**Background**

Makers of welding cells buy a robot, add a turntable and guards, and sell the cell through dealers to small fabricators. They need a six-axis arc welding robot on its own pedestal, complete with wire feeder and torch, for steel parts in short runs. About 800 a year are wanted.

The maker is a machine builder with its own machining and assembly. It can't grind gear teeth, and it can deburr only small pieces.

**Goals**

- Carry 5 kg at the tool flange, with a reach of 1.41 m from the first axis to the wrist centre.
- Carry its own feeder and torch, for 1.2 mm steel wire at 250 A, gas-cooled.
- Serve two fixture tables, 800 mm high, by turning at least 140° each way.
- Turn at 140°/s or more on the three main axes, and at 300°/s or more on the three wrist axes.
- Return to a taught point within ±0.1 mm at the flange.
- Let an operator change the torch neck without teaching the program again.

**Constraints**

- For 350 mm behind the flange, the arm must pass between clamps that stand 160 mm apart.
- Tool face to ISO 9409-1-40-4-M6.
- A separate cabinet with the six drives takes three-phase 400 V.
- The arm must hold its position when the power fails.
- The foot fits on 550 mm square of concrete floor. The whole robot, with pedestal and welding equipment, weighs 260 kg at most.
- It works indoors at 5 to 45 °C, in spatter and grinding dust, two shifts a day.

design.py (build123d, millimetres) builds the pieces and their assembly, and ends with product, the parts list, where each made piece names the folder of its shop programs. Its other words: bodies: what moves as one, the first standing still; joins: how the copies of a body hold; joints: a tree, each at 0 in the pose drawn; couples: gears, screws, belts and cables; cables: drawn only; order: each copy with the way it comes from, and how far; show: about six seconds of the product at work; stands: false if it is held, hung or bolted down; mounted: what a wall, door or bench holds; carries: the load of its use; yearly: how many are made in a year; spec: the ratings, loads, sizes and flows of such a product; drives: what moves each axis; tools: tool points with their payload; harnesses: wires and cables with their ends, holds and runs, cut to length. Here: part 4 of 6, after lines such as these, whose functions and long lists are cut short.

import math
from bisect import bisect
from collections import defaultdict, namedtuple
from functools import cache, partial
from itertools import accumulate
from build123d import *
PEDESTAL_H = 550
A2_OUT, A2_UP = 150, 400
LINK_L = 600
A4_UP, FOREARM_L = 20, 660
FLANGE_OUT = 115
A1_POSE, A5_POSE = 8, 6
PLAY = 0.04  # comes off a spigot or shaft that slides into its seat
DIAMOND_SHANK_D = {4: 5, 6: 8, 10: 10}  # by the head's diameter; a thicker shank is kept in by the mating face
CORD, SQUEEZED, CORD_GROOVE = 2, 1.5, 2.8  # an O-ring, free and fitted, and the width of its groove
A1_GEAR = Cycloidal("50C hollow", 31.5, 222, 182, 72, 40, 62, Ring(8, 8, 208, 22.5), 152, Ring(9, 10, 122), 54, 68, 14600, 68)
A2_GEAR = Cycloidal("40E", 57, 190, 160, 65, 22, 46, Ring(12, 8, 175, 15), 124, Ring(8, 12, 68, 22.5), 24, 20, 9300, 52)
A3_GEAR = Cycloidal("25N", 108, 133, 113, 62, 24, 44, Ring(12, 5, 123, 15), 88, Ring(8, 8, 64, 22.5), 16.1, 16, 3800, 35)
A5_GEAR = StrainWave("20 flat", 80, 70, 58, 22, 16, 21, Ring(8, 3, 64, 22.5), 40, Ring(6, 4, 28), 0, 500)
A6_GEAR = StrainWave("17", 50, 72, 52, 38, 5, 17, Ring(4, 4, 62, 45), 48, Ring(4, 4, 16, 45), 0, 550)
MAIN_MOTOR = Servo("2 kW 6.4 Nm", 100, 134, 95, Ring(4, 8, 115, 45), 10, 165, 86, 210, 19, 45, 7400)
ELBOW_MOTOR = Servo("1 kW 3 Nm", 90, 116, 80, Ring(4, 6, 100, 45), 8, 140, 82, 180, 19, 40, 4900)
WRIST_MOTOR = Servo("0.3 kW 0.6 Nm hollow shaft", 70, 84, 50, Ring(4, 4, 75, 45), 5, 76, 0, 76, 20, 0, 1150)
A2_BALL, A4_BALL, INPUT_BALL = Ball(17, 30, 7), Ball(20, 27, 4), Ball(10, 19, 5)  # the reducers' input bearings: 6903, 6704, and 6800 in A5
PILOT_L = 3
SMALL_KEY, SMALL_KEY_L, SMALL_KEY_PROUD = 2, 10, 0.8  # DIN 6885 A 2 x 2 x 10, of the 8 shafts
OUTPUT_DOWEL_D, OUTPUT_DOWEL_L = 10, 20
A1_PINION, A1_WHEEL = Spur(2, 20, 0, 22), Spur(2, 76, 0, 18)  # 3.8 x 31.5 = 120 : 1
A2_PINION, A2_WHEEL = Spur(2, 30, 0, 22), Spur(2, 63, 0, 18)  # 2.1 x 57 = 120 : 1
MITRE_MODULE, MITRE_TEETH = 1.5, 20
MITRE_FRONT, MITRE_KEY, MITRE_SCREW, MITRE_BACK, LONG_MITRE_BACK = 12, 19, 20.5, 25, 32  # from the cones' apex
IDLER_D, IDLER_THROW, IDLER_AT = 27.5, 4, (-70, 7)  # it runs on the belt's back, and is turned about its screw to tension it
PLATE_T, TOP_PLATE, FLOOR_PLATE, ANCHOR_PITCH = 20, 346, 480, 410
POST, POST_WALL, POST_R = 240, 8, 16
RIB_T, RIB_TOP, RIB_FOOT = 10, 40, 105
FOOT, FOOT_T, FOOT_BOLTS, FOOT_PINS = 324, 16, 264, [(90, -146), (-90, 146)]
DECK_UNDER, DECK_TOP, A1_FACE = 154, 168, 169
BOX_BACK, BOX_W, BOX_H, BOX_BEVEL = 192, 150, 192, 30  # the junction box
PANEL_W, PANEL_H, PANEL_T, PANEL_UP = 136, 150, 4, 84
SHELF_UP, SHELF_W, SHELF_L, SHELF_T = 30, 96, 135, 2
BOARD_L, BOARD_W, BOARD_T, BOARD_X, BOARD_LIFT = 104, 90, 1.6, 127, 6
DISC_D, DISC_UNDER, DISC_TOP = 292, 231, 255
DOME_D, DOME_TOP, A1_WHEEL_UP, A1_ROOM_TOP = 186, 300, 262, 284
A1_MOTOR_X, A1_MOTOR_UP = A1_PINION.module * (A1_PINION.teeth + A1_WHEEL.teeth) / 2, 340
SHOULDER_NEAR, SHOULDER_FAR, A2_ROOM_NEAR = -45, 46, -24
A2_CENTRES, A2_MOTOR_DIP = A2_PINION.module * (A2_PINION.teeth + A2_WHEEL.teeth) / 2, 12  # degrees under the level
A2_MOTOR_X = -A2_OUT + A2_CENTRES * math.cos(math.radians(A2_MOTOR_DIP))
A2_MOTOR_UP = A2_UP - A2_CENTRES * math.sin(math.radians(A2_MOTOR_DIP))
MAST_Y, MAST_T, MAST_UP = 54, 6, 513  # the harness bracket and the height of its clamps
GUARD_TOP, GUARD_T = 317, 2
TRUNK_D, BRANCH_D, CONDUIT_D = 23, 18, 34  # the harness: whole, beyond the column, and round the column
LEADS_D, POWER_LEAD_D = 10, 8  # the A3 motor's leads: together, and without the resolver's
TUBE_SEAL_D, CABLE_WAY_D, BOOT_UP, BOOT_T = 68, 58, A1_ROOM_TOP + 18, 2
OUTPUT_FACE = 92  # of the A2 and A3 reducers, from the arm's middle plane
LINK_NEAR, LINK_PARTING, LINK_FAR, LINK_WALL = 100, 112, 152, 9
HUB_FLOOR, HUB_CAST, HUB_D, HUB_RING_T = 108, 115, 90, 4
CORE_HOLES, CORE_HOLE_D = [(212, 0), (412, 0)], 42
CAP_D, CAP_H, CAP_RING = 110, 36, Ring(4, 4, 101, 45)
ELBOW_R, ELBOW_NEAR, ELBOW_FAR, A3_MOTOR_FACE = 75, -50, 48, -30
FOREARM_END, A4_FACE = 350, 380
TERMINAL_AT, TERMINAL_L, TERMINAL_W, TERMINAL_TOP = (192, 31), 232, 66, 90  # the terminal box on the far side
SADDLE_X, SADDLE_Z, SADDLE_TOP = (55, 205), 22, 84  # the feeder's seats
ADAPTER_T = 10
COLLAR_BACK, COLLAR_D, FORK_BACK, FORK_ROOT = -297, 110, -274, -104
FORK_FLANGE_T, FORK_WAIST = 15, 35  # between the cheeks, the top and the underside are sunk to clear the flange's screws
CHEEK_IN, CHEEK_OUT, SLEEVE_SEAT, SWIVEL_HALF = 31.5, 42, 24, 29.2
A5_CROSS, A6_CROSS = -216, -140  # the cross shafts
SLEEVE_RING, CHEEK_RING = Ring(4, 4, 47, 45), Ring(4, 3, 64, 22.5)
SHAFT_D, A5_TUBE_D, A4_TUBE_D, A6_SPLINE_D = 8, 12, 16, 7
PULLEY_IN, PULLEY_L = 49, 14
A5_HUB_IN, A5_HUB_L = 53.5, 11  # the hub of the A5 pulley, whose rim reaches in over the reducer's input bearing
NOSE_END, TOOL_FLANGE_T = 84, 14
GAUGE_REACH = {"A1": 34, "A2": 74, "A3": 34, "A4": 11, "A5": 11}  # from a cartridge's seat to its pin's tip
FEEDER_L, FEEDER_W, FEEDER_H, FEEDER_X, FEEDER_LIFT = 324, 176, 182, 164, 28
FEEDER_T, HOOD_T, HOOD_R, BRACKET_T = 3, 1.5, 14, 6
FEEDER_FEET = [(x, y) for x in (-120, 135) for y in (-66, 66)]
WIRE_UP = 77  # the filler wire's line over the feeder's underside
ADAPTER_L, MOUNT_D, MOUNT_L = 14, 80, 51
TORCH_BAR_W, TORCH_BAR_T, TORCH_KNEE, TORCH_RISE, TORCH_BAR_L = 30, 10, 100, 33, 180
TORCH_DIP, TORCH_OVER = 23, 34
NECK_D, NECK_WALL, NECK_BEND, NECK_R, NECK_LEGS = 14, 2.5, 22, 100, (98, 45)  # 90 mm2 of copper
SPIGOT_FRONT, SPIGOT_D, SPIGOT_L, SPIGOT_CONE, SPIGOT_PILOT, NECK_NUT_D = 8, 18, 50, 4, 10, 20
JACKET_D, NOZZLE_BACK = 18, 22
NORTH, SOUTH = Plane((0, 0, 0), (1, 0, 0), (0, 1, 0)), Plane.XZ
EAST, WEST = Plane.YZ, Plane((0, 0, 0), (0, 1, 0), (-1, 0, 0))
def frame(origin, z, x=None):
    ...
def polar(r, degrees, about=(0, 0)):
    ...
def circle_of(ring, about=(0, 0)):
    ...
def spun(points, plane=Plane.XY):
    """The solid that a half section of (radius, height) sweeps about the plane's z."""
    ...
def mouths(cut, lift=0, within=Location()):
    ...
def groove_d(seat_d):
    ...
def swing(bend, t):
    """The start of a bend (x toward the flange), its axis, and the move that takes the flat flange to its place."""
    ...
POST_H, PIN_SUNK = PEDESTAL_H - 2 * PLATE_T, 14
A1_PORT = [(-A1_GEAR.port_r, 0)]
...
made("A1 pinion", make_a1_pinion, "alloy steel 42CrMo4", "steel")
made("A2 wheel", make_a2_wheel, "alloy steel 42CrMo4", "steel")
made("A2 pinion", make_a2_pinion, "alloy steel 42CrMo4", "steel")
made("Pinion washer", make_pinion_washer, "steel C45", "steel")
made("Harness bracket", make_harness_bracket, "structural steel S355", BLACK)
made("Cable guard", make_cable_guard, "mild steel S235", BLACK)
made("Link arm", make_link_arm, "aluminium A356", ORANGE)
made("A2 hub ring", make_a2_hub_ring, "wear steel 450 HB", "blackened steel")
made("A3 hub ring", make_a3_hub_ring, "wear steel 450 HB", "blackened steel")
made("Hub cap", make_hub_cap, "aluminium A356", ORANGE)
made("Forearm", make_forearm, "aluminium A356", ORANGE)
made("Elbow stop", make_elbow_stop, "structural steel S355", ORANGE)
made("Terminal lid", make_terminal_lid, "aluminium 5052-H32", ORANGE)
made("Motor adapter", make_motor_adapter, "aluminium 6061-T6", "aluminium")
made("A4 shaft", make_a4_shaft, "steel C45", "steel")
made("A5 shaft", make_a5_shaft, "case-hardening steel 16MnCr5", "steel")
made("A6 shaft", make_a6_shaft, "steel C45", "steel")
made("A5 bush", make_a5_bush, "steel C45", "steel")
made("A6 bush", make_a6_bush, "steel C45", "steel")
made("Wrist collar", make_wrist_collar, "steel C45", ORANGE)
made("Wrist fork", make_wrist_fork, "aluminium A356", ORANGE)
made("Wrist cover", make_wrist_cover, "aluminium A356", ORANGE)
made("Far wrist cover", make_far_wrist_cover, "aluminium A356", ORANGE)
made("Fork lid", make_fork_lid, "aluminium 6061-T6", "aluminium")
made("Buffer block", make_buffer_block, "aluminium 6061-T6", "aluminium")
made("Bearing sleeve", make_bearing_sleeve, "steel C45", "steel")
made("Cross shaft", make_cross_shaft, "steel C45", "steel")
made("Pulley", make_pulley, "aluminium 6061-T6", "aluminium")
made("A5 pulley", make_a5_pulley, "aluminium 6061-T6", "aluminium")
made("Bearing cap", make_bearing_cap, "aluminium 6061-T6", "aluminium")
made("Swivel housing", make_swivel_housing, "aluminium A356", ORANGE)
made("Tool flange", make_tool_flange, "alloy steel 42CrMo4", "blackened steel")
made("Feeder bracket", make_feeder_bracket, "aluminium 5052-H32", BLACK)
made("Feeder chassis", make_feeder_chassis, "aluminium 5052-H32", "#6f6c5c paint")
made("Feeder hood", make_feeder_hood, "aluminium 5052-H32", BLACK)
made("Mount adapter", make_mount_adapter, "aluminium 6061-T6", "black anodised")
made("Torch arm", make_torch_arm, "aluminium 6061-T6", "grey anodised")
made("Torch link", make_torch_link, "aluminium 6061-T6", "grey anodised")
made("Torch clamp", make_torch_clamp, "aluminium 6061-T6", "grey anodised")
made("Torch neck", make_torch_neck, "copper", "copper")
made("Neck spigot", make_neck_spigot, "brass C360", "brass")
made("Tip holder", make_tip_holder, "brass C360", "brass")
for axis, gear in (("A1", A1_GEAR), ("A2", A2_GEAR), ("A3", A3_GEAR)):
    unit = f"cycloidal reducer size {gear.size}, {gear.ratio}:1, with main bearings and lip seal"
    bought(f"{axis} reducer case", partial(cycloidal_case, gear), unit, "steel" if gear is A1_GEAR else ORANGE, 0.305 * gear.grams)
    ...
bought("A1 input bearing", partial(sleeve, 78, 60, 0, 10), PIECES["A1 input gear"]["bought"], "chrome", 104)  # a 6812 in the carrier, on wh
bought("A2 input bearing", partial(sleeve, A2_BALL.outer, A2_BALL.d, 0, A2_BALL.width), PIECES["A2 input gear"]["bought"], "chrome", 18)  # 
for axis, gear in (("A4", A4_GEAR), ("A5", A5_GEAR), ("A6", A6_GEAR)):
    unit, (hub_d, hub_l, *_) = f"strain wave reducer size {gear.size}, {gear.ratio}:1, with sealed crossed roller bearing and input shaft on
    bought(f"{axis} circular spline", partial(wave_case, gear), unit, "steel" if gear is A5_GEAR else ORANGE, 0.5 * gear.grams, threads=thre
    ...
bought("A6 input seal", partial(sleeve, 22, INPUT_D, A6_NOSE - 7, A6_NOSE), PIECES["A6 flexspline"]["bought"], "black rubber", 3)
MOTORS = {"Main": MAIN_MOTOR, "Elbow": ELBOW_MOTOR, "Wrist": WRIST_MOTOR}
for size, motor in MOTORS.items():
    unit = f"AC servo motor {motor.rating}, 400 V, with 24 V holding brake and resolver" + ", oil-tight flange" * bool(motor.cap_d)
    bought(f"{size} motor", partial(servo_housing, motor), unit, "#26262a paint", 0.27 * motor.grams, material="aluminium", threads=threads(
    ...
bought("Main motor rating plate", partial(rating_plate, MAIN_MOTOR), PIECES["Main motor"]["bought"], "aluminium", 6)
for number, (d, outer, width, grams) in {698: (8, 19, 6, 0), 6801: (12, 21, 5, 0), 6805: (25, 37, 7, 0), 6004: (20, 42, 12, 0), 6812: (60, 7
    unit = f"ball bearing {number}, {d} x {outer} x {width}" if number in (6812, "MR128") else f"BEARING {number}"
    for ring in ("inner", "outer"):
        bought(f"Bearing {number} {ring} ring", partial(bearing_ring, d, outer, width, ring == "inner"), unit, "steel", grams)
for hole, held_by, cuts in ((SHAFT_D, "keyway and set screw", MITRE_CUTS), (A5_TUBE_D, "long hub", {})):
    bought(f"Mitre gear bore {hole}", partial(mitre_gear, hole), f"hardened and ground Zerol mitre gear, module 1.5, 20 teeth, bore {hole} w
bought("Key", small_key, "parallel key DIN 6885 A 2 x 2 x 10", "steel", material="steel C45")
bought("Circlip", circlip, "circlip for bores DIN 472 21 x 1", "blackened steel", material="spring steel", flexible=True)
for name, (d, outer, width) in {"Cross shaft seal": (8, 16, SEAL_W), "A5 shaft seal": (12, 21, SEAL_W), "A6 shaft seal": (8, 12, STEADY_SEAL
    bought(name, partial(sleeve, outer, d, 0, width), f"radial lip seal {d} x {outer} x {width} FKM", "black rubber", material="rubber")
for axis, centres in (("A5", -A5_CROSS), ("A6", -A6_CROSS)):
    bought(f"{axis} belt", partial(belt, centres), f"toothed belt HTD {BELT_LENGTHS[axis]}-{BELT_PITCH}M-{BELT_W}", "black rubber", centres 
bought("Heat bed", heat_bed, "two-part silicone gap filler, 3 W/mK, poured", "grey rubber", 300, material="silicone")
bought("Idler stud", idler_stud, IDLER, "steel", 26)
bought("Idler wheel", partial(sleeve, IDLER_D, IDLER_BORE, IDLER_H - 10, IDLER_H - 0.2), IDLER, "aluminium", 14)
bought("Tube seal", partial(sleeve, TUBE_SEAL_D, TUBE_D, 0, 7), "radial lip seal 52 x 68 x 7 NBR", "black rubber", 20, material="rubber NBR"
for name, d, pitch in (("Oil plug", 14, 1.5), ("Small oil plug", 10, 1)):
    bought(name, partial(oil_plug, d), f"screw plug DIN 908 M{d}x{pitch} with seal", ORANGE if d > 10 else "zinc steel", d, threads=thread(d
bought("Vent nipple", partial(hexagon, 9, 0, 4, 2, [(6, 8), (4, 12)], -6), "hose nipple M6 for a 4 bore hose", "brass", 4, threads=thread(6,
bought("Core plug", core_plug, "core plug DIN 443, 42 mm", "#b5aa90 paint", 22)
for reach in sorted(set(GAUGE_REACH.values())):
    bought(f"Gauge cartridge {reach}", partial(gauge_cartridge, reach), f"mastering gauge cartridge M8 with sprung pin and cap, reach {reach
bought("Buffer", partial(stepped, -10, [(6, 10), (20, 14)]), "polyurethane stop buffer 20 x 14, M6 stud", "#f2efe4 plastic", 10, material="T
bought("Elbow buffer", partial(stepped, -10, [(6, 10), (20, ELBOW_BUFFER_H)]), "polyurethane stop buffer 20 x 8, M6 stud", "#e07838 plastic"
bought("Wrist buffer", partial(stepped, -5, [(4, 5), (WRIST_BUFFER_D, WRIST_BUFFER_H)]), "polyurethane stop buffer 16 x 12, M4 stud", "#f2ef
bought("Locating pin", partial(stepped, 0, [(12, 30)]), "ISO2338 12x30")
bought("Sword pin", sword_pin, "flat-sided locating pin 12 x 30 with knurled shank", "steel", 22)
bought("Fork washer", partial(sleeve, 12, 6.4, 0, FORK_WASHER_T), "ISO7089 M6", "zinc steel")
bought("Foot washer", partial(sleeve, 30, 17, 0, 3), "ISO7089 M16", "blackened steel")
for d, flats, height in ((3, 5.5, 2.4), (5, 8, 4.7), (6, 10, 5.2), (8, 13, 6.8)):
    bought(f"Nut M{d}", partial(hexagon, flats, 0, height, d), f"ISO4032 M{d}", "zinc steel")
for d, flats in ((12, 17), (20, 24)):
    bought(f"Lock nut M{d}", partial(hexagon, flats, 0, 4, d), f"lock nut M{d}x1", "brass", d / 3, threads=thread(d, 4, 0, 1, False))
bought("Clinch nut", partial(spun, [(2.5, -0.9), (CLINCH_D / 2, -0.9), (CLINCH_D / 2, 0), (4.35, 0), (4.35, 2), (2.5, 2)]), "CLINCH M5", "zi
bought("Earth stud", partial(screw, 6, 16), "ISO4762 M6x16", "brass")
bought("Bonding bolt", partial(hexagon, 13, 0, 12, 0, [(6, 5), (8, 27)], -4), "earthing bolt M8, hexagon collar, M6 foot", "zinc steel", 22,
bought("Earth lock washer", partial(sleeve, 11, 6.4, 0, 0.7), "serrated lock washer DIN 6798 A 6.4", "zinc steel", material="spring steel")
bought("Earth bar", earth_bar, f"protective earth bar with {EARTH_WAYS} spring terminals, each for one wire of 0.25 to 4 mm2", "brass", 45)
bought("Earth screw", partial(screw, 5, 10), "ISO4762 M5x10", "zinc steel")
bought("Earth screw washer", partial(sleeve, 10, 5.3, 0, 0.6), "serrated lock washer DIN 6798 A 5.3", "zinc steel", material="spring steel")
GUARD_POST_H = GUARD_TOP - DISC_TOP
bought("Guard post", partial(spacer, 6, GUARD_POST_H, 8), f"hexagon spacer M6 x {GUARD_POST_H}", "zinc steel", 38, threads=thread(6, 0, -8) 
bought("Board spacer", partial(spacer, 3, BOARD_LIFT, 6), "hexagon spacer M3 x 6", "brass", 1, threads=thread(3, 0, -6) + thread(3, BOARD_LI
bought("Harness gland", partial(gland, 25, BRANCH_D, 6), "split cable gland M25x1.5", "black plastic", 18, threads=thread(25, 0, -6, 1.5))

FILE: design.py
bought("Trunk gland", partial(gland, 32, TRUNK_D, 9), "split cable gland M32x1.5", "black plastic", 28, threads=thread(32, 0, -9, 1.5))
bought("Gland nut", partial(hexagon, 38, 0, 5, 32), "lock nut M32x1.5", "black plastic", 5, threads=thread(32, 5, 0, 1.5, False))
bought("Lead gland", partial(gland, 20, LEADS_D, 8), "cable gland M20x1.5 with strain relief, IP68", "black plastic", 12, threads=thread(20, 0, -8, 1.5))
bought("Guard grommet", guard_grommet, "rubber grommet for a 23 hole in 2 mm sheet, bore 19", "black rubber", 3, material="rubber")
bought("Blanking plug", partial(stepped, -4, [(GAUGE_HOLE_D + 0.4, 4), (GAUGE_HOLE_D + 5, 1.5)]), "rubber blanking plug for a 20 hole", "black rubber", 2, material="rubber")
for name, d in (("Trunk clamp", TRUNK_D), ("Branch clamp", BRANCH_D), ("Conduit clamp", CONDUIT_D), ("Lead clamp", LEADS_D), ("Power lead clamp", POWER_LEAD_D)):
    bought(name, partial(p_clamp, d), f"rubber-lined P-clamp {d} mm", "black rubber", d)
MOTOR_CONNECTOR = "modular heavy-duty connector set size 10B with lever-locked hood: 20 contacts 16 A 500 V, 12 contacts 10 A, 2 earth terminals"
bought("Motor socket", motor_socket, MOTOR_CONNECTOR, "#8c8f8a paint", 190)
bought("Locking lever", locking_lever, MOTOR_CONNECTOR, "dark grey plastic", 20)
bought("Motor plug", motor_plug, MOTOR_CONNECTOR, "#b9bbb6 paint", 260)
bought("Data socket", partial(stepped, -10, [(20, 10), (28, 4), (23, 14)]), "M23 panel socket, 12 pins", "zinc steel", 45, threads=thread(20, 0, -10, 1) + thread(23, 6, 18, 1))
bought("Data plug", data_plug, "M23 plug, 12 pins, on the data cable", "zinc steel", 110, threads=thread(23, 9, 18, 1, False))
bought("Feeder foot", partial(spun, [(0, 11), (3, 11), (3, 0), (9, 0), (9, FEEDER_LIFT), (3, FEEDER_LIFT), (3, FEEDER_LIFT - 11), (0, FEEDER_LIFT - 11)]), "insulating post 18 x 28, M6", "black plastic", 18,
       threads=thread(6, 0, 11, male=False) + thread(6, FEEDER_LIFT, FEEDER_LIFT - 11, male=False))
bought("Hose clamp", hose_clamp, "hose pack clamp 44 mm with guard ring", "#33332f plastic", 130)
WIRE_DRIVE = "insulated four-roll wire drive with sprung pressure arm, geared disc motor 42 V 80 W and encoder"
bought("Wire drive", wire_drive, WIRE_DRIVE, "aluminium", 900)
bought("Wire drive motor", wire_drive_motor, WIRE_DRIVE, BLACK, 1900, threads=threads(WIRE_MOTOR_CUTS))
bought("Feed roll", feed_roll, WIRE_DRIVE, "steel", 55)
bought("Gas valve", gas_valve, "shielding gas solenoid valve 24 V 5 W", "brass", 160, threads=thread(12, 0, -10, 1))
bought("Wire inlet", partial(hexagon, 19, 0, 6, 2, [(12, 21), (16, 26), (11, 10)], -19), "insulated wire conduit quick coupling M12x1", "brass", 60, threads=thread(12, 0, -19, 1))
bought("Coolant coupling", partial(hexagon, 17, 0, 5, 0, [(12, 12), (15, 10), (19, 10)], -10), "bulkhead quick coupling M12x1 with dust cap", "brass", 30, threads=thread(12, 0, -10, 1))
bought("Control socket", partial(stepped, -10, [(20, 10), (40, 6), (36, 26), (24, 30), (19, 70)]), "control line socket with plug and bend guard, 14 pins", "#55545c plastic", 130, threads=thread(20, 0, -10, 1))
bought("Current socket", partial(stepped, -12, [(20, 12), (32, 12), (28, 52), (20, 14)]), "welding current socket with plug, 400 A", "#34333c plastic", 220, threads=thread(20, 0, -12, 1))
bought("Torch connector", partial(stepped, -19, [(20, 19), (46, 8), (42, 48), (36, 60), (30, 20)], 2), "central torch connector with plug, 400 A", "#3a3a38 plastic", 320, threads=thread(20, 0, -19, 1))
bought("Collision mount", collision_mount, "spring-loaded torch mount with collision switch", BLACK, 620, threads=threads(MOUNT_CUTS))
TORCH_SET = "insulated MIG robot torch body, 350 A, with cone seat for the neck"
bought("Torch body", torch_body, TORCH_SET, "black plastic", 340, material="brass",
       threads=threads(TORCH_CUTS) + thread(8, TORCH_BACK, TORCH_BACK + 12, 1, False) + thread(NECK_NUT_D, TORCH_FRONT, SPIGOT_FRONT - 2, 1, False))
bought("Torch cable ring", partial(stepped, TORCH_BACK + 16, [(44, 20)], 38), TORCH_SET, "aluminium", 20)
bought("Neck nut", neck_nut, "torch neck union nut M20x1, brass", "brass", 22, material="brass", threads=thread(NECK_NUT_D, TORCH_FRONT + 1, SPIGOT_FRONT, 1))
bought("Nut sleeve", nut_sleeve, "silicone insulating sleeve for a union nut, 260 C", "#77777a rubber", 2, material="silicone")
bought("Index screw", index_screw, "set screw with dog point ISO 4028 M6x10", "blackened steel", 2, threads=thread(6, 0, -8))
bought("Neck jacket", partial(along_neck, JACKET_D, NECK_D, TORCH_FRONT + NECK_NUT_H, -NOZZLE_BACK), "glass-braided silicone sleeving 14 x 2, 4 kV, 260 C", "#4a443e rubber", 18, material="silicone")
bought("Wire liner", wire_liner, "coiled steel liner for 1.2 mm wire, with M8x1 nipple", "steel", 25, flexible=True, threads=[{**thread(8, 0, 0, 1)[0], "from": [TORCH_BACK + 1, 0, 0], "to": [TORCH_BACK + 9, 0, 0]}])
bought("Contact tip", partial(stepped, -8, [(6, 8), (8, 22), (6, 6)], 1.3), "contact tip M6 for 1.2 mm wire", "copper", 10, threads=thread(6, 0, -8))
bought("Gas nozzle", gas_nozzle, "screw-on gas nozzle 16 mm, M14x1, with insulating bush", "#2e2622 paint", 70, threads=thread(NECK_D, -14, 0, 1, False))

# ---------------------------------------------------------------- where the links stand

ARM = Pos(0, 0, PEDESTAL_H)
BASE = ARM * Rot(0, 0, A1_POSE)
LINK = ARM * frame((-A2_OUT, 0, A2_UP), (0, 1, 0), (0, 0, 1))
FOREARM = ARM * frame((-A2_OUT, 0, A2_UP + LINK_L), (0, 1, 0), (-1, 0, 0))
WRIST = FOREARM * Pos(FOREARM_L, A4_UP)
SWIVEL = WRIST * Rot(0, 0, -A5_POSE)
TOOL = SWIVEL * Pos(FLANGE_OUT, 0)
PANEL = BASE * EAST.location * Pos(0, PANEL_UP, BOX_BACK)
SHELF = BASE * Pos(0, 0, SHELF_UP)
BOARD = SHELF * Pos(BOARD_X, 0, SHELF_T + BOARD_LIFT)
MAST = ARM * SOUTH.offset(-MAST_Y - MAST_T).location
BRACKET = ARM * Pos(-A2_OUT, 0, A2_UP + LINK_L + SADDLE_TOP)
FEEDER = BRACKET * Pos(-FEEDER_X, 0, BRACKET_T + FEEDER_LIFT)
KNEE = TOOL * Pos(TORCH_KNEE, 0)
CLAMP = KNEE * Pos(*polar(TORCH_BAR_L, TORCH_RISE)) * Rot(0, 0, -TORCH_DIP)
TORCH = CLAMP * Pos(0, TORCH_OVER)
NECK_END = TORCH * Pos(NECK_LEGS[0], -NECK_R) * Rot(0, 0, -NECK_BEND) * Pos(NECK_LEGS[1], NECK_R) * EAST.location
FLIP = Rot(180, 0, 0)
BACKWARD = frame((0, 0, 0), (-1, 0, 0), (0, 0, 1))  # z toward the elbow, x toward the far side
FORWARD = frame((0, 0, 0), (1, 0, 0), (0, 0, 1))
MOTOR_AT = {"A1": ARM * frame((A1_MOTOR_X, 0, A1_MOTOR_UP), (0, 0, 1), (0, -1, 0)),
            "A2": ARM * frame((A2_MOTOR_X, SHOULDER_NEAR, A2_MOTOR_UP), (0, -1, 0), (1, 0, 0)),
            "A3": FOREARM * frame((0, 0, A3_MOTOR_FACE), (0, 0, -1), (0, -1, 0)),
            **{axis: FOREARM * Pos(x, A4_UP) * BACKWARD for axis, x in zip(("A4", "A5", "A6"), MOTOR_FACES)}}

# ---------------------------------------------------------------- copies, in their order of assembly
# Screws (class 10.9), set screws and nuts go in with thread locker, and the faces of covers, caps, sleeves, lids, the panel and the A5 output with liquid sealant
# The gear rooms of A1 to A3, of the fork and of the swivel housing are filled with synthetic gear oil ISO VG 150; the strain wave units are greased for life
# The vented room of A1 is filled over its wheel. The closed ones are filled by measure, to three quarters, so that the oil can swell
# Round pins (m6) and the seats of inner rings are drawn at their nominal size; an inner ring is pressed on at the bench until it meets its gear

PLACES, BODIES, JOINS, ORDER, WHERE = defaultdict(list), defaultdict(list, base=[]), [], [], {}


def spot(place, *point):
    return [round(v, 3) for v in (place * Pos(*point or (0, 0, 0))).position]


def way(place, *direction):
    return [round(v, 6) for v in (place * Pos(*direction or (0, 0, 1))).position - place.position]


def copies(name, on, *places):
    """New copies of a piece on a body; their names."""
    names = [f"{name}-{len(PLACES[name]) + k + 1}" for k in range(len(places))]
    PLACES[name] += places
    BODIES[on] += names
    WHERE.update(zip(names, places))
    return names


def put(names, coming_from=1, travel=60):
    """A step. The copies come from a direction, or down (1) or up (-1) the z of the first."""
    direction = way(WHERE[names[0]], 0, 0, coming_from) if coming_from in (1, -1) else coming_from
    return [{"put": names, "from": direction, "travel": travel}]


def fit(name, on, *places, side=1, travel=60):
    return put(copies(name, on, *places), side, travel)


def group(name, steps, coming_from, travel):
    return [{"group": name, "steps": steps}, {"put": ["@" + name], "from": coming_from, "travel": travel}]


def screws(d, length, on, places, standard="ISO4762", travel=0):
    name = {"ISO4762": "Cap screw", "ISO7380": "Button screw", "ISO4026": "Set screw"}[standard] + f" M{d}x{length}"
    if name not in PIECES:
        bought(name, partial(screw, d, length, standard), f"{standard} M{d}x{length}", "blackened steel" if standard == "ISO4026" or d > 10 else "zinc steel")
    return fit(name, on, *places, travel=travel or length + 2)


def screws_in(cut, within, grip, length, on, standard="ISO4762", travel=0):
    return screws(cut.d, length, on, mouths(cut, grip, within), standard, travel)


def set_screw(length, on, place, z):
    """On the key of an 8 shaft that lies along the z of a place; it holds the hub lengthwise."""
    return screws(4, length, on, [place * frame((SHAFT_D / 2 + SMALL_KEY_PROUD + length, 0, z), (1, 0, 0))], "ISO4026")


def key(on, place, z):
    return put(copies("Key", on, place * Pos(0, 0, z)), way(place, 1, 0, 0), 5)


def dowels(d, length, on, places, into, side=1):
    name = f"Dowel {d}x{length}"
    bought(name, partial(stepped, 0, [(d, length)]), f"ISO2338 {d}x{length}")
    steps = fit(name, on, *places, side=side, travel=length + 2)
    join(name, into, "press", len(places))
    return steps


def clocking_pin(d, length, shank, on, place, into, side=1):
    """A diamond pin beside a spigot or a round dowel; the place's x lies on the line between the two. The closed joint shuts it in both ways."""
    name = f"Diamond pin {d}x{length}"
    bought(name, partial(diamond_pin, d, length, shank), f"hardened diamond locating pin {d} x {length}, shank {DIAMOND_SHANK_D[d]} m6 x {shank}, head {d - PLAY}", "steel", material="tool steel O1")
    steps = fit(name, on, place, side=side, travel=length + 2)
    join(name, into, "press")
    return steps


def holder_pins(into, cuts, within, sunk):
    """The round dowel and the diamond pin of a joint in the torch holder."""
    (dowel,), (diamond,) = mouths(cuts["dowel"], -sunk, within), mouths(cuts["diamond pin"], -HOLDER_PIN_IN, within)
    turned = frame(diamond.position, way(diamond), mouths(cuts["dowel"], -HOLDER_PIN_IN, within)[0].position - diamond.position)
    return dowels(SMALL_PIN_D, 16, "flange", [dowel], into) + clocking_pin(SMALL_PIN_D, 2 * HOLDER_PIN_IN, HOLDER_PIN_IN, "flange", turned, into)


def gauge(axis, on, cuts, within):
    return fit(f"Gauge cartridge {GAUGE_REACH[axis]}", on, *mouths(cuts[f"{axis} gauge"], 0, within), travel=GAUGE_REACH[axis] + 2)


def last(name):
    return f"{name}-{len(PLACES[name])}"


def join(name, other, how, count=1):
    """Joins the newest copies of a piece to the newest of another."""
    JOINS.extend([f"{name}-{len(PLACES[name]) - k}", last(other), how] for k in range(count))


def bearing(number, place, housing, housing_body, shaft_body, side=1, travel=60, by="press"):
    names = copies(f"Bearing {number} outer ring", housing_body, place) + copies(f"Bearing {number} inner ring", shaft_body, place)
    join(f"Bearing {number} outer ring", housing, by)
    return put(names, side, travel)


def shaft_bearing(number, place, shaft, housing_body, shaft_body, side=1):
    """Pressed onto its shaft by the inner ring. The outer ring slides into an H7 seat later, so that no force goes through the balls."""
    names = copies(f"Bearing {number} outer ring", housing_body, place) + copies(f"Bearing {number} inner ring", shaft_body, place)
    join(f"Bearing {number} inner ring", shaft, "press")
    return put(names, side, 40)


def servo(size, axis, on, rotor_body, turned=0):
    place, stack = MOTOR_AT[axis], servo_stack(MOTORS[size])
    names = [n for what in ("", " stator", " brake", " resolver", " shaft seal", " rating plate") if f"{size} motor{what}" in PIECES for n in copies(f"{size} motor{what}", on, place)]
    names += copies(f"{size} motor bearing", on, place, place * Pos(0, 0, stack["rear bearing"][1] - stack["front bearing"][1]))
    return put(names + copies(f"{size} motor rotor", rotor_body, place * Rot(0, 0, turned)))


def o_ring(d, on, place, side=1, travel=20):
    name = f"O-ring {d}x{CORD}"
    bought(name, partial(Torus, (d + CORD) / 2, CORD / 2), f"ORING {d}x{CORD}")
    return fit(name, on, place, side=side, travel=travel)


def pilot_ring(motor, axis, on):
    return o_ring(motor.pilot_d - 5, on, MOTOR_AT[axis] * Pos(0, 0, -PILOT_L - SQUEEZED / 2))


def cycloidal(axis, gear, place, case_body, carrier_body):
    """The reducer without its input gear, which is delivered beside it."""
    a, b, c, cranks, _ = stages(gear)
    names = copies(f"{axis} reducer case", case_body, place) + copies(f"{axis} lip seal", case_body, place)
    names += copies(f"{axis} main bearing", case_body, place * Pos(0, 0, a - 10), place * Pos(0, 0, b))
    names += copies(f"{axis} reducer carrier", carrier_body, place * Rot(0, 0, A1_POSE * (gear is A1_GEAR)))
    carrier = WHERE[names[-1]]
    names += copies(f"{axis} cycloid disc", carrier_body, *[carrier * Pos(0, 0, z + 0.25) for z in (a, (a + b) / 2)])
    names += copies(f"{axis} crankshaft", carrier_body, *[carrier * Pos(*at) for at in cranks])
    if gear is A1_GEAR:
        names += copies("A1 input bearing", carrier_body, place * Pos(0, 0, c - 10))
    if gear is A2_GEAR:
        names += copies("A2 input bearing", carrier_body, place * Pos(0, 0, c - A2_BALL.width))
    sunk = OUTPUT_DOWEL_L // 2
    pinned = clocking_pin(OUTPUT_DOWEL_D, OUTPUT_DOWEL_L, sunk, carrier_body, carrier * Pos(gear.port_r, 0, sunk) * FLIP, f"{axis} reducer carrier") if gear is not A1_GEAR else []
    return put(names) + pinned + o_ring(gear.spigot_d - 3, case_body, place * Pos(0, 0, gear.flange_to + 5), travel=90)


def strain_wave(axis, place, case_body, output_body, input_body):
    names = copies(f"{axis} circular spline", case_body, place) + copies(f"{axis} crossed roller bearing", case_body, place) + copies("A6 input seal", case_body, *[place] * (axis == "A6"))
    names += copies(f"{axis} flexspline", output_body, place) + copies(f"{axis} wave generator", input_body, place)
    for z, on in zip(INPUT_BEARINGS[axis], (case_body if axis == "A6" else output_body, case_body)):
        names += copies(f"{axis} input bearing outer ring", on, place * Pos(0, 0, z)) + copies(f"{axis} input bearing inner ring", input_body, place * Pos(0, 0, z))
    return put(names, 1 if axis == "A5" else -1, 100)


def mitre(on, place, side):
    return key(on, place, MITRE_KEY) + fit(f"Mitre gear bore {SHAFT_D}", on, place, side=side, travel=40) + set_screw(5, on, place, MITRE_SCREW)


HALF_TOOTH = Rot(0, 0, 180 / MITRE_TEETH)


def cartridge(name, place, on, shaft_body, support=None):
    """A cross shaft with its mitre gear and bearings, built aside and screwed on; the place's z runs outward from the gears' apex."""
    geared = fit("Cross shaft", shaft_body, place * HALF_TOOTH * Pos(0, 0, CROSS_FROM)) + mitre(shaft_body, place * HALF_TOOTH, -1)
    geared += shaft_bearing(698, place * Pos(0, 0, MITRE_BACK), "Cross shaft", on, shaft_body)
    steps = fit("Bearing sleeve", on, place * Pos(0, 0, SLEEVE_FROM))
    if support:
        steps += shaft_bearing(6805, support, "Bearing sleeve", "wrist", on)
    steps += fit("Cross shaft seal", on, place * Pos(0, 0, CROSS_SEAL_FROM), side=-1)
    join("Cross shaft seal", "Bearing sleeve", "press")
    steps += bearing(698, place * Pos(0, 0, PULLEY_IN - 6), "Bearing sleeve", on, shaft_body)
    steps += group(name + " with its gear", geared, way(place, 0, 0, -1), 50)  # the outer bearing's inner ring stands on the anvil
    join("Bearing 698 inner ring", "Cross shaft", "press")
    return group(name, steps, way(place), 60) + screws(4, 12, on, [place * Pos(*at, SLEEVE_SEAT + 5) for at in circle_of(SLEEVE_RING)])


def pulley(on, place, flipped):
    middle = place * Pos(0, 0, PULLEY_IN + PULLEY_L / 2)
    return (key(on, middle, 0) + put(copies("Pulley", on, middle * Rot(180 * flipped, 0, 0) * Pos(0, 0, -PULLEY_L / 2)), way(place), 30)
            + set_screw(10, on, middle, 0))


def clamp(name, place, nut=False):
    steps = fit(name, "column", place, travel=12) + screws(6, 20 if nut else 16, "column", [place * Pos(0, 0, CLAMP_FOOT)])
    return steps + fit("Nut M6", "column", place * Pos(0, 0, -MAST_T) * FLIP, travel=15) if nut else steps


# Pedestal
FLOOR = BASE * Pos(0, 0, -PEDESTAL_H)
ORDER += fit("Floor plate", "base", FLOOR) + fit("Post", "base", FLOOR * Pos(0, 0, PLATE_T))
for angle in range(0, 360, 90):
    ORDER += put(copies("Post rib", "base", FLOOR * Rot(0, 0, angle) * Pos(POST / 2, RIB_T / 2, PLATE_T) * SOUTH.location), way(FLOOR, *polar(1, angle)))
ORDER += fit("Top plate", "base", BASE * Pos(0, 0, -PLATE_T))
for name, other, count in (("Post", "Floor plate", 1), ("Post", "Top plate", 1), ("Post rib", "Post", 4), ("Post rib", "Floor plate", 4), ("Post rib", "Top plate", 4)):
    join(name, other, "weld", count)
for name, (x, y) in zip(("Locating pin", "Sword pin"), FOOT_PINS):
    ORDER += fit(name, "base", BASE * frame((x, y, -PIN_SUNK), (0, 0, 1), (x, y, 0)))
    join(name, "Top plate", "press")

# A1: the centre gear, with its wheel, stands on the press's anvil and takes its upper bearing. It is set into the reducer,
# the reducer goes into the upturned column, and the base onto its carrier
A1_OUTPUT = ARM * Pos(0, 0, A1_FACE)
geared = fit("A1 input gear", "A1 centre gear", A1_OUTPUT) + fit("A1 wheel", "A1 centre gear", ARM * Pos(0, 0, A1_WHEEL_UP))
geared += screws_in(A1_INPUT_CUTS["wheel"], A1_OUTPUT, 8, 16, "A1 centre gear")
geared += shaft_bearing(6812, ARM * Pos(0, 0, A1_ROOM_TOP), "A1 input gear", "column", "A1 centre gear")
steps = cycloidal("A1", A1_GEAR, A1_OUTPUT, "column", "base") + group("A1 centre gear", geared, [0, 0, 1], 40)
turntable = fit("Column", "column", ARM) + fit("Trunk boot", "column", ARM * Pos(0, 0, BOOT_UP), side=-1, travel=100)
turntable += fit("Tube seal", "column", ARM * Pos(0, 0, A1_ROOM_TOP + 11), side=-1, travel=100)
join("Tube seal", "Column", "press")
turntable += group("A1 gearing", steps, [0, 0, -1], 100)

turntable += screws_in(COLUMN_CUTS["A1 case screws"], ARM, A1_GEAR.flange_to - A1_GEAR.flange_from, 35, "column")
turntable += o_ring(TUBE_RING_D, "base", BASE * Pos(0, 0, A1_FACE - SQUEEZED / 2), -1)
turntable += fit("Cable tube", "base", BASE * Pos(0, 0, A1_FACE - 4), side=-1, travel=150)
steps = fit("Base", "base", BASE) + o_ring(7, "base", BASE * Pos(*A1_PORT[0], A1_FACE - SQUEEZED / 2)) + fit("Small oil plug", "base", *mouths(BASE_CUTS["A1 drain"], 0, BASE), travel=12)
steps += screws_in(BASE_JIG_CUTS["inspection screw"], BASE, 0, 10, "base", "ISO7380") + screws_in(BASE_CUTS["accessory screws"], BASE, 0, 8, "base")
steps += fit("Type plate", "base", BASE * frame((BOX_BACK - 9, 0, BOX_H - BOX_BEVEL + 9), (1, 0, 1), (0, 1, 0)), travel=20)
join("Type plate", "Base", "glue")
turntable += group("base", steps, [0, 0, -1], 100)
turntable += screws(10, 30, "base", mouths(BASE_CUTS["seats of the carrier screws"], -2, BASE))
ORDER += group("turntable", turntable, [0, 0, 1], 60)
ORDER += fit("Foot washer", "base", *mouths(BASE_CUTS["seats of the foot bolts"], -2, BASE), travel=20) + screws(16, 35, "base", mouths(BASE_CUTS["seats of the foot bolts"], 1, BASE))
for side in ("near", "far"):
    ORDER += fit("Buffer", "column", *mouths(COLUMN_CUTS[f"{side} A1 buffer"], 0, ARM), travel=12)
for name in ("A1 filler", "A2 filler and drain"):
    ORDER += fit("Oil plug", "column", *mouths(COLUMN_CUTS[name], 0, ARM), travel=14)
VENT, = mouths(COLUMN_CUTS["A1 vent"], 0, ARM)
ORDER += fit("Vent nipple", "column", VENT, travel=10) + screws_in(COLUMN_CUTS["screw over the near buffer"], ARM, 0, 10, "column")
ORDER += gauge("A1", "column", COLUMN_JIG_CUTS, ARM) + gauge("A2", "column", COLUMN_CUTS, ARM)

# The harness's holds on the column
TRUNK_CLAMPS = [MAST * Pos(*MAST_CLAMPS[0], MAST_T) * Rot(0, 0, 180), MAST * Pos(*MAST_CLAMPS[1]) * FLIP]
CONDUIT_HOLDS = [ARM * Pos(*at, DISC_TOP) * Rot(0, 0, angle) for at, angle in zip(DISC_BOSSES, CONDUIT_CLAMPS)]
BRANCH_HOLD = ARM * Pos(*BRANCH_CLAMP, DISC_TOP) * Rot(0, 0, 20)
for place in CONDUIT_HOLDS:
    ORDER += clamp("Conduit clamp", place)
ORDER += clamp("Branch clamp", BRANCH_HOLD) + fit("Guard post", "column", *mouths(COLUMN_CUTS["guard posts"], 0, ARM))
ORDER += put(copies("Cable guard", "column", ARM * Pos(0, 0, GUARD_TOP)), [0.6, -0.8, 0], 80)
ORDER += screws_in(COLUMN_CUTS["guard posts"], ARM, GUARD_POST_H + GUARD_T, 10, "column", "ISO7380")
ORDER += fit("Guard grommet", "column", ARM * Pos(*GUARD_HOLE, GUARD_TOP), travel=8)

# A2, the two large motors with their pinions, and the harness bracket behind them.
# Wheel and bearing are pressed onto the bare input shaft, which stands on the anvil; then it slides into the reducer
A2_NEAR = ARM * frame((-A2_OUT, 0, A2_UP), (0, -1, 0), (1, 0, 0))
A2_INPUT = A2_NEAR * Rot(0, 0, -A2_MOTOR_DIP)
geared = fit("A2 input gear", "A2 input", A2_INPUT * Pos(0, 0, -OUTPUT_FACE)) + fit("A2 wheel", "A2 input", A2_INPUT * Pos(0, 0, -A2_WHEEL_FAR))
join("A2 wheel", "A2 input gear", "press")  # keyed, and shut in between the shaft's shoulder and the bearing
geared += shaft_bearing(6004, A2_NEAR * Pos(0, 0, -A2_ROOM_NEAR), "A2 input gear", "column", "A2 input")
steps = cycloidal("A2", A2_GEAR, A2_NEAR * Pos(0, 0, -OUTPUT_FACE), "column", "link arm") + group("A2 input shaft", geared, [0, -1, 0], 40)
ORDER += group("A2 gearing", steps, [0, 1, 0], 120) + screws_in(COLUMN_CUTS["A2 case screws"], ARM, A2_GEAR.flange_to - A2_GEAR.flange_from, 40, "column")
for axis, blank, turned, length, bolt in (("A1", A1_PINION_BLANK, 90 + 180 / A1_PINION.teeth, 55, 25), ("A2", A2_PINION_BLANK, 180 / A2_PINION.teeth - A2_MOTOR_DIP, 20, 25)):
    end = MOTOR_AT[axis] * Rot(0, 0, turned) * Pos(0, 0, -5 - blank.inner[0][1])
    steps = servo("Main", axis, "column", f"{axis} rotor", turned) + fit(f"{axis} pinion", f"{axis} rotor", end, side=-1)
    steps += fit("Pinion washer", f"{axis} rotor", end * FLIP) + screws(6, length, f"{axis} rotor", [end * FLIP * Pos(0, 0, 4)])
    ORDER += pilot_ring(MAIN_MOTOR, axis, "column")
    ORDER += group(f"{axis} motor", steps, way(MOTOR_AT[axis]), 110) + screws_in(COLUMN_CUTS[f"{axis} motor screws"], ARM, MAIN_MOTOR.flange_t, bolt, "column")
steps = fit("Harness bracket", "column", MAST) + clamp("Trunk clamp", TRUNK_CLAMPS[0], True) + clamp("Trunk clamp", TRUNK_CLAMPS[1], True)
ORDER += group("harness bracket", steps, [0, 0, 1], 60) + screws_in(COLUMN_CUTS["bracket screws"], ARM, MAST_T, 14, "column")

# Link arm
steps = fit("Link arm", "link arm", LINK) + fit("Core plug", "link arm", *[LINK * Pos(*at, LINK_NEAR) for at in CORE_HOLES], side=-1)
join("Core plug", "Link arm", "press", 2)
for side in ("rear", "front"):
    for name, axis in (("Buffer", "A2"), ("Elbow buffer", "A3")):
        steps += fit(name, "link arm", *mouths(LINK_CUTS[f"{side} {axis} buffer"], 0, LINK), travel=12)
ORDER += group("link arm", steps, [0, 1, 0], 60) + fit("A2 hub ring", "link arm", LINK * Pos(0, 0, HUB_FLOOR))
ORDER += screws(12, 35, "link arm", [LINK * Pos(*at, HUB_FLOOR + HUB_RING_T) for at in circle_of(A2_GEAR.out_ring)])

# The wrist's motors, each with its shaft or bush pressed in, are stacked on the A4 reducer and slid into the forearm without their plugs.
# The bare casting lies on the bench, its near side down and its terminal box up, until the heat bed has cured
steps = strain_wave("A4", FOREARM * Pos(A4_FACE, A4_UP) * BACKWARD, "forearm", "wrist", "A4 rotor")
for axis, insert, proud in (("A4", "A4 shaft", A4_SHAFT_END - MOTOR_FACES[0]), ("A5", "A5 bush", 0), ("A6", "A6 bush", 0)):
    place = MOTOR_AT[axis]
    if axis != "A4":
        steps += fit("Motor adapter", "forearm", place * Pos(0, 0, -ADAPTER_T)) + screws(4, 12, "forearm", [place * Pos(*at, -5) for at in circle_of(ADAPTER_RING)])
    motor = servo("Wrist", axis, "forearm", f"{axis} rotor") + fit(insert, f"{axis} rotor", place * Pos(0, 0, -proud), side=-1)
    join(insert, "Wrist motor rotor", "press")
    steps += group(f"{axis} motor", motor, way(place), 60) + screws(4, 12, "forearm", [place * Pos(*at, WRIST_MOTOR.flange_t) for at in circle_of(WRIST_MOTOR.ring)])
forearm = fit("Forearm", "forearm", FOREARM) + group("wrist motors", steps, [-1, 0, 0], 300) + screws_in(FOREARM_CUTS["A4 case screws"], FOREARM, WAVE_GRIP, 16, "forearm")
forearm += [{"put": copies("Heat bed", "forearm", FOREARM), "in_place": "poured"}]
join("Heat bed", "Forearm", "glue")

# A3 goes into the forearm at the bench too
A3_NEAR = FOREARM * frame((0, 0, OUTPUT_FACE), (0, 0, -1), (0, -1, 0))
forearm += group("A3 gearing", cycloidal("A3", A3_GEAR, A3_NEAR, "forearm", "link arm"), [0, 1, 0], 60)
A3_FLANGE = FOREARM * Pos(0, 0, OUTPUT_FACE - A3_GEAR.flange_from)
forearm += screws(5, 30, "forearm", [A3_FLANGE * Pos(*at) for at in circle_of(A3_GEAR.case_ring) if at not in ELBOW_STOP_SCREWS])
forearm += fit("Elbow stop", "forearm", A3_FLANGE) + screws(5, 50, "forearm", mouths(ELBOW_STOP_CUTS["screws"], 0, A3_FLANGE))
forearm += dowels(STOP_DOWEL_D, 50, "forearm", mouths(FOREARM_CUTS["stop dowels"], -11, FOREARM), "Forearm")  # through stop and reducer flange: they take the blow, not the screws
forearm += pilot_ring(ELBOW_MOTOR, "A3", "forearm")
steps = servo("Elbow", "A3", "forearm", "A3 rotor") + fit("A3 input gear", "A3 rotor", A3_NEAR, side=-1)
steps += screws(6, 55, "A3 rotor", [A3_NEAR * Pos(0, 0, stages(A3_GEAR)[1]) * FLIP])
forearm += group("A3 motor", steps, [0, -1, 0], 120) + screws_in(FOREARM_CUTS["A3 motor screws"], FOREARM, ELBOW_MOTOR.flange_t, 20, "forearm", travel=200)
for name in ("A3 filler", "A3 drain"):
    forearm += fit("Oil plug", "forearm", *mouths(FOREARM_CUTS[name], 0, FOREARM), travel=14)
LEAD_GLAND, = mouths(FOREARM_CUTS["lead gland"], 0, FOREARM)
forearm += fit("Lead gland", "forearm", LEAD_GLAND, travel=12)
for name, place, turned in zip(("Lead clamp", "Power lead clamp"), mouths(FOREARM_CUTS["lead clamps"], 0, FOREARM), (0, -90)):
    forearm += fit(name, "forearm", place * Rot(0, 0, turned), travel=12)
forearm += screws_in(FOREARM_CUTS["lead clamps"], FOREARM, CLAMP_FOOT, 16, "forearm")
ORDER += group("forearm", forearm, [0, -1, 0], 60) + fit("A3 hub ring", "link arm", LINK * Pos(LINK_L, 0, HUB_FLOOR))
ORDER += screws(8, 35, "link arm", [LINK * Pos(*at, HUB_FLOOR + HUB_RING_T) for at in circle_of(A3_GEAR.out_ring, HUBS[1])]) + gauge("A3", "link arm", LINK_CUTS, LINK)

# The collar goes onto the A4 output
COLLAR = WRIST * EAST.offset(COLLAR_BACK).location
steps = fit("Wrist collar", "wrist", COLLAR) + clocking_pin(SMALL_PIN_D, 10, SMALL_PIN_SHANK, "wrist", COLLAR * Pos(*OUTPUT_PIN[0], COLLAR_FLOOR + SMALL_PIN_SHANK) * FLIP, "Wrist collar")
steps += dowels(FORK_DOWEL_D, 14, "wrist", mouths(COLLAR_CUTS["fork dowel"], -7.5, COLLAR), "Wrist collar")
ORDER += group("collar", steps, [-1, 0, 0], 40) + screws(5, 16, "wrist", mouths(COLLAR_CUTS["A4 output screws"], 0, COLLAR)) + gauge("A4", "wrist", COLLAR_CUTS, COLLAR)

# The wrist is built whole at the bench. Fitting sleeves cover the splines while they pass the seals, and are drawn off at the back
A5_MITRE = WRIST * Pos(A5_CROSS, 0) * BACKWARD
geared = fit("A5 shaft", "A5 rotor", FOREARM * Pos(A5_SHAFT_END, A4_UP) * FORWARD) + fit("Mitre gear bore 12", "A5 rotor", A5_MITRE, side=-1)
for k in (1, 2):  # in tandem, with grease between them
    geared += fit("A6 shaft seal", "A5 rotor", A5_MITRE * Pos(0, 0, A5_TUBE_SUNK - k * STEADY_SEAL_W), side=-1)
    join("A6 shaft seal", "Mitre gear bore 12", "press")
geared += bearing("MR128", A5_MITRE * Pos(0, 0, MITRE_FRONT + 0.2), "Mitre gear bore 12", "A5 rotor", "A6 rotor", -1, by="glue")
wrist = fit("Wrist fork", "wrist", WRIST) + bearing(6801, A5_MITRE * Pos(0, 0, LONG_MITRE_BACK), "Wrist fork", "wrist", "A5 rotor")
wrist += fit("Circlip", "wrist", A5_MITRE * Pos(0, 0, LONG_MITRE_BACK + A5_BEARING_W)) + group("A5 shaft with its gear", geared, [-1, 0, 0], 500)
wrist += fit("A5 shaft seal", "wrist", A5_MITRE * Pos(0, 0, A5_SEAL_FROM), travel=190)
for name, other in (("Mitre gear bore 12", "A5 shaft"), ("Bearing 6801 inner ring", "A5 shaft"), ("A5 shaft seal", "Wrist fork")):
    join(name, other, "press")
FORK_LID = WRIST * WEST.offset(-FORK_ROOT - LID_T).location
geared = fit("A6 shaft", "A6 rotor", FOREARM * Pos(A6_SHAFT_END, A4_UP) * FORWARD) + mitre("A6 rotor", WRIST * Pos(A6_CROSS, 0) * FORWARD, 1)
geared += shaft_bearing(698, FORK_LID * Pos(0, 0, FORK_LID_H - 6), "A6 shaft", "wrist", "A6 rotor", -1)
steps = fit("Fork lid", "wrist", FORK_LID) + o_ring(groove_d(FORK_LID_SPIGOT), "wrist", FORK_LID * Pos(0, 0, FORK_LID_GROOVE + CORD_GROOVE / 2))
steps += group("A6 shaft with its gear", geared, [1, 0, 0], 30)
join("Bearing 698 outer ring", "Fork lid", "glue")  # with retaining compound: this bearing locates the shaft both ways
wrist += group("fork lid", steps, [-1, 0, 0], 580) + screws_in(FORK_CUTS["lid screws"], WRIST, LID_T, 12, "wrist")
steps = fit("Buffer block", "wrist", WRIST) + [step for cut in BLOCK_JIG_CUTS.values() for step in fit("Wrist buffer", "wrist", *mouths(cut, 0, WRIST), travel=8)]
wrist += group("buffer block", steps, [-1, 0, 0], 160) + screws_in(FORK_LID_CUTS["buffer block"], FORK_LID, BLOCK_H - 5, 25, "wrist")
wrist += fit("Small oil plug", "wrist", *mouths(FORK_CUTS["oil plugs"], 0, WRIST), travel=14)
A5_SHAFT_AT, A6_SHAFT_AT = WRIST * Pos(A5_CROSS, 0) * FLIP, WRIST * Pos(A6_CROSS, 0)
wrist += cartridge("A5 cross shaft", A5_SHAFT_AT, "wrist", "A5 cross shaft") + cartridge("A6 cross shaft", A6_SHAFT_AT, "wrist", "A6 cross shaft")
steps = fit("Swivel housing", "swivel", SWIVEL) + fit("Small oil plug", "swivel", *mouths(SWIVEL_CUTS["oil plug"], 0, SWIVEL), travel=14)
wrist += group("swivel housing", steps, [-1, 0, 0], 110) + strain_wave("A5", WRIST * Pos(0, 0, A5_FACE) * FLIP, "wrist", "swivel", "A5 input")
PLACES["A5 flexspline"] = [SWIVEL * Pos(0, 0, A5_FACE) * FLIP]
wrist += screws_in(FORK_CUTS["A5 case screws"], WRIST, 5, 10, "wrist") + screws(4, 12, "swivel", [SWIVEL * Pos(*at, A5_FACE + 5) for at in circle_of(A5_GEAR.out_ring)])
A6_OUTPUT = TOOL * Pos(-TOOL_FLANGE_T, 0)
steps = strain_wave("A6", A6_OUTPUT * WEST.location, "swivel", "flange", "A6 input") + mitre("A6 input", SWIVEL * EAST.location, -1)
steps += o_ring(groove_d(A6_GEAR.spigot_d), "swivel", A6_OUTPUT * WEST.offset(A6_GROOVE + CORD_GROOVE / 2).location, travel=80)
wrist += group("A6 gearing", steps, way(TOOL, 1, 0, 0), 100) + screws_in(SWIVEL_CUTS["A6 case screws"], SWIVEL, WAVE_GRIP, 16, "swivel")
SUPPORT = WRIST * Pos(0, 0, CHEEK_OUT - 6)
wrist += cartridge("A6 pivot shaft", SWIVEL, "swivel", "A6 pivot shaft", SUPPORT)
wrist += fit("Bearing cap", "wrist", SUPPORT, travel=40) + screws_in(FORK_CUTS["bearing cap screws"], WRIST, 4, 10, "wrist")
wrist += gauge("A5", "wrist", FORK_CUTS, WRIST)
wrist += pulley("A5 cross shaft", A5_SHAFT_AT * HALF_TOOTH, False)
A5_PULLEY_AT = WRIST * Pos(0, 0, -A5_HUB_IN - A5_HUB_L)
wrist += key("A5 input", A5_PULLEY_AT, A5_HUB_L / 2) + fit("A5 pulley", "A5 input", A5_PULLEY_AT, side=-1, travel=30) + set_screw(10, "A5 input", A5_PULLEY_AT, PULLEY_L / 2)
wrist += pulley("A6 cross shaft", A6_SHAFT_AT * HALF_TOOTH, False) + pulley("A6 pivot shaft", SWIVEL * HALF_TOOTH, True)
for axis, side, cover, place in (("A5", "near", "Wrist cover", WRIST * FLIP), ("A6", "far", "Far wrist cover", WRIST)):
    idler = place * Pos(*IDLER_AT, CHEEK_OUT)  # until it is there, the belt has 8 to 10 of slack
    wrist += [{"put": copies(f"{axis} belt", "wrist", place * Pos(0, 0, PULLEY_IN + PULLEY_L / 2)), "in_place": "wound"}]
    wrist += put(copies("Idler stud", "wrist", idler) + copies("Idler wheel", f"{axis} idler", idler)) + screws_in(FORK_CUTS[f"{side} idler"], WRIST, IDLER_H, 25, "wrist", "ISO7380")
    wrist += fit(cover, "wrist", place) + screws_in(FORK_CUTS[f"{side} cover screws"], WRIST, COVER_GRIP, 12, "wrist")
wrist += fit("Blanking plug", "wrist", WRIST * Pos(*A5_GAUGE_AT, GAUGE_HOLE_TOP), travel=8)
join("Blanking plug", "Far wrist cover", "press")
FLANGE = A6_OUTPUT * EAST.offset(-SKIRT_L).location
steps = fit("Tool flange", "flange", FLANGE) + clocking_pin(SMALL_PIN_D, 10, SMALL_PIN_SHANK, "flange", FLANGE * Pos(*OUTPUT_PIN[0], SKIRT_L + SMALL_PIN_SHANK + 0.5) * FLIP, "Tool flange")
wrist += group("tool flange", steps, way(FLANGE), 30) + screws(4, 12, "flange", mouths(TOOL_FLANGE_CUTS["own screws"], 0, FLANGE))

# Filled and run in, it goes onto the collar, and its two shafts slide into their splines
FORK_SEATS = mouths(COLLAR_CUTS["fork screws"], FORK_FLANGE_T, COLLAR)
ORDER += group("wrist", wrist, [-1, 0, 0], 270)
for seats, up in ((FORK_SEATS[:3], 1), (FORK_SEATS[3:], -1)):
    steps = fit("Fork washer", "wrist", *seats) + screws(6, 25, "wrist", [place * Pos(0, 0, FORK_WASHER_T) for place in seats])
    ORDER += [{"put": step["put"], "path": [[-30, 0, 0], [0, 0, 40 * up]]} for step in steps]

# The harness is drawn in now, from the base upward and without its plug housings, with hub caps and terminal lid threaded on loose.
# Then the connector panel with the resolver board, the caps and the lid are closed, and the split glands screwed in round it
LINK_EARTH = LINK * Pos(0, 0, HUB_FLOOR + 0.6)
ORDER += fit("Earth screw washer", "link arm", LINK * Pos(0, 0, HUB_FLOOR)) + fit("Earth screw", "link arm", LINK_EARTH)
TRUNK_GLAND = BASE * Pos(SHELF_FRONT + SHELF_T, 0, TRUNK_UP) * EAST.location
X30, X31 = PANEL * Pos(*X30_AT, PANEL_T), PANEL * Pos(*X31_AT, PANEL_T)
steps = fit("Board shelf", "base", SHELF) + fit("Board spacer", "base", *[SHELF * Pos(*at, SHELF_T) for at in BOARD_SPACERS])
steps += fit("Nut M3", "base", *[SHELF * Pos(*at) * FLIP for at in BOARD_SPACERS]) + fit("Resolver board", "base", BOARD)
steps += screws(3, 6, "base", [BOARD * Pos(*at, BOARD_T) for at in BOARD_HOLES])
steps += fit("Trunk gland", "base", TRUNK_GLAND, travel=20) + fit("Gland nut", "base", TRUNK_GLAND * Pos(0, 0, -SHELF_T) * FLIP)
steps += fit("Connector panel", "base", PANEL) + screws(4, 6, "base", [PANEL * Pos(*at, -SHELF_T) * FLIP for at in SHELF_SCREWS])
steps += put(copies("Motor socket", "base", X30) + copies("Locking lever", "base", X30)) + screws_in(PANEL_CUTS["motor socket"], PANEL, 4, 8, "base", travel=60) + fit("Data socket", "base", X31)
EARTH = PANEL * Pos(*EARTH_AT) * FLIP
steps += fit("Earth lock washer", "base", EARTH, travel=5) + fit("Earth stud", "base", EARTH * Pos(0, 0, 0.7), travel=18) + fit("Nut M6", "base", PANEL * Pos(*EARTH_AT, PANEL_T))
EARTH_BAR = PANEL * Pos(*EARTH_BAR_AT) * FLIP
steps += fit("Earth bar", "base", EARTH_BAR, travel=15) + screws(4, 8, "base", [EARTH_BAR * Pos(*at, EARTH_BAR_FOOT) for at in EARTH_BAR_SCREWS])
steps += fit("Bonding bolt", "base", PANEL * Pos(*BONDING_AT, PANEL_T), travel=8) + fit("Nut M8", "base", PANEL * Pos(*BONDING_AT, PANEL_T + 12), travel=20)
ORDER += group("connector panel", steps, way(PANEL), 160) + screws_in(BASE_JIG_CUTS["panel screws"], BASE, PANEL_T, 12, "base")
ORDER += fit("Motor plug", "base", X30) + fit("Data plug", "base", X31)
HUB_GLANDS = [LINK * Pos(*hub, LINK_FAR + 1 + CAP_H) for hub in HUBS]
ORDER += fit("Hub cap", "link arm", *[LINK * Pos(*hub, LINK_FAR + 1) for hub in HUBS]) + screws_in(LINK_CUTS["cap screws"], LINK, 4, 12, "link arm")
ORDER += fit("Harness gland", "link arm", *HUB_GLANDS)
LID_GLAND = FOREARM * Pos(*TERMINAL_GLAND, TERMINAL_TOP + LID_T)
ORDER += fit("Terminal lid", "forearm", FOREARM * Pos(0, 0, TERMINAL_TOP)) + screws_in(FOREARM_CUTS["lid screws"], FOREARM, LID_T, 12, "forearm", "ISO7380")
ORDER += fit("Harness gland", "forearm", LID_GLAND)

# Wire feeder
FEET = [FEEDER * Pos(*at, -FEEDER_LIFT) for at in FEEDER_FEET]
HOSE_CLAMP = BRACKET * swing(FEEDER_BRACKET_BENDS[1], BRACKET_T)[2] * swing(FEEDER_BRACKET_BENDS[0], BRACKET_T)[2] * Pos(*HOSE_CLAMP_AT, BRACKET_T)
steps = fit("Feeder bracket", "forearm", BRACKET) + fit("Feeder foot", "forearm", *FEET) + screws(6, 14, "forearm", [foot * Pos(0, 0, -BRACKET_T) * FLIP for foot in FEET])
steps += fit("Hose clamp", "forearm", HOSE_CLAMP) + screws(6, 20, "forearm", [HOSE_CLAMP * Pos(*at, 8) for at in HOSE_CLAMP_SCREWS])
steps += fit("Nut M6", "forearm", *[HOSE_CLAMP * Pos(*at, -BRACKET_T) * FLIP for at in HOSE_CLAMP_SCREWS], travel=12)
ORDER += group("feeder bracket", steps, [0, 0, 1], 60) + screws_in(FOREARM_CUTS["feeder screws"], FOREARM, BRACKET_T, 16, "forearm")
FEEDER_BACK = FEEDER * EAST.offset(CHASSIS_END).location
TORCH_CONNECTOR = FEEDER * WEST.offset(CHASSIS_END).location * Pos(0, -WIRE_UP)
GAS_VALVE = FEEDER_BACK * Pos(*GAS_AT, -FEEDER_T) * Rot(0, 180, 0)
steps = fit("Feeder chassis", "forearm", FEEDER)
for cut in CHASSIS_CUTS.values():
    steps += fit("Clinch nut", "forearm", *[mouth * FLIP for mouth in mouths(cut, -FEEDER_T, FEEDER)], travel=10)
    join("Clinch nut", "Feeder chassis", "press", len(cut.at))
ORDER += group("feeder chassis", steps, [0, 0, 1], 60) + screws(6, 12, "forearm", [FEEDER * Pos(*at, FEEDER_T) for at in FEEDER_FEET])
for name, d, place in (("Gas valve", 12, GAS_VALVE), ("Wire inlet", 12, FEEDER_BACK * Pos(*WIRE_AT)), ("Torch connector", 20, TORCH_CONNECTOR),
                       ("Control socket", 20, FEEDER_BACK * Pos(*CONTROL_AT)), ("Current socket", 20, FEEDER_BACK * Pos(*CURRENT_AT)),
                       *[("Coolant coupling", 12, FEEDER_BACK * Pos(*at)) for at in COOLANT_AT]):
    ORDER += fit(name, "forearm", place, travel=35) + fit(f"Lock nut M{d}", "forearm", place * Pos(0, 0, -FEEDER_T) * FLIP, travel=30)
WIRE_MOTOR = FEEDER * Pos(-20, 19, WIRE_UP) * NORTH.location
steps = put(copies("Wire drive", "forearm", FEEDER) + copies("Feed roll", "forearm", *[FEEDER * SOUTH.location * Pos(*at) for at in FEED_ROLLS]))

steps += fit("Wire drive motor", "forearm", WIRE_MOTOR) + screws_in(WIRE_MOTOR_CUTS["plate"], WIRE_MOTOR, 12, 20, "forearm")
ORDER += group("wire drive", steps, [0, 0, 1], 200) + screws(5, 14, "forearm", [FEEDER * Pos(*at, FEEDER_T + 5) for at in WIRE_DRIVE_SCREWS])
ORDER += fit("Nut M5", "forearm", *[FEEDER * Pos(*at) * FLIP for at in WIRE_DRIVE_SCREWS], travel=10)
ORDER += fit("Feeder hood", "forearm", FEEDER * Pos(0, 0, FEEDER_H - HOOD_T), travel=200)
for cut in CHASSIS_CUTS.values():
    ORDER += screws(5, 8, "forearm", mouths(cut, HOOD_T, FEEDER), "ISO7380")

# Torch
ADAPTER = TOOL * EAST.offset(-3).location
steps = fit("Mount adapter", "flange", ADAPTER) + clocking_pin(6, 25, 19, "flange", ADAPTER * Pos(*TOOL_DOWEL[0], 22.5) * FLIP, "Mount adapter", -1)
ORDER += group("mount adapter", steps, way(ADAPTER), 30) + screws(6, 16, "flange", mouths(MOUNT_ADAPTER_CUTS["counterbores"], -6.5, ADAPTER))
ORDER += fit("Collision mount", "flange", TOOL * EAST.offset(ADAPTER_L).location) + screws_in(MOUNT_ADAPTER_CUTS["mount screws"], ADAPTER, 40, 50, "flange")
TORCH_ARM = KNEE * Pos(0, 0, -CLAMP_W / 2)
steps = fit("Torch arm", "flange", TORCH_ARM) + holder_pins("Torch arm", TORCH_ARM_CUTS, TORCH_ARM, 9)
ORDER += group("torch arm", steps, way(TORCH_ARM, 0, 0, -1), 30) + screws(6, 20, "flange", [TORCH_ARM * Pos(*at) * FLIP for at in TONGUE_SCREWS])
TORCH_LINK = TORCH_ARM * Rot(0, 0, TORCH_RISE) * Pos(0, 0, -TORCH_BAR_T)
ORDER += fit("Torch link", "flange", TORCH_LINK, side=-1) + screws(6, 20, "flange", [TORCH_LINK * Pos(s, 0) * FLIP for s in LAP_SCREWS])
steps = fit("Torch clamp", "flange", CLAMP) + dowels(SMALL_PIN_D, 10, "flange", mouths(TORCH_CLAMP_CUTS["pin that keys the torch"], -5.5, CLAMP), "Torch clamp")
steps += holder_pins("Torch clamp", TORCH_CLAMP_CUTS, CLAMP, 7)
ORDER += group("torch clamp", steps, way(CLAMP), 30) + screws_in(TORCH_CLAMP_CUTS["link screws"], CLAMP, TORCH_BAR_T, 20, "flange")
TORCH_BODY = TORCH * EAST.location
SPIGOT = TORCH_BODY * Pos(0, 0, SPIGOT_FRONT) * Rot(0, 180, 0)
steps = fit("Torch neck", "flange", TORCH) + fit("Neck nut", "flange", TORCH_BODY, side=-1) + fit("Neck spigot", "flange", SPIGOT, travel=20) + fit("Tip holder", "flange", NECK_END * Pos(0, 0, -12))
for name in ("Neck spigot", "Tip holder"):
    join(name, "Torch neck", "solder")  # silver brazed with a flame
steps += [{"put": copies(name, "flange", place), "in_place": "threaded"} for name, place in (("Neck jacket", TORCH), ("Nut sleeve", TORCH_BODY))]
steps += o_ring(groove_d(NECK_D), "flange", SPIGOT * Pos(0, 0, SPIGOT_GROOVE + CORD_GROOVE / 2))
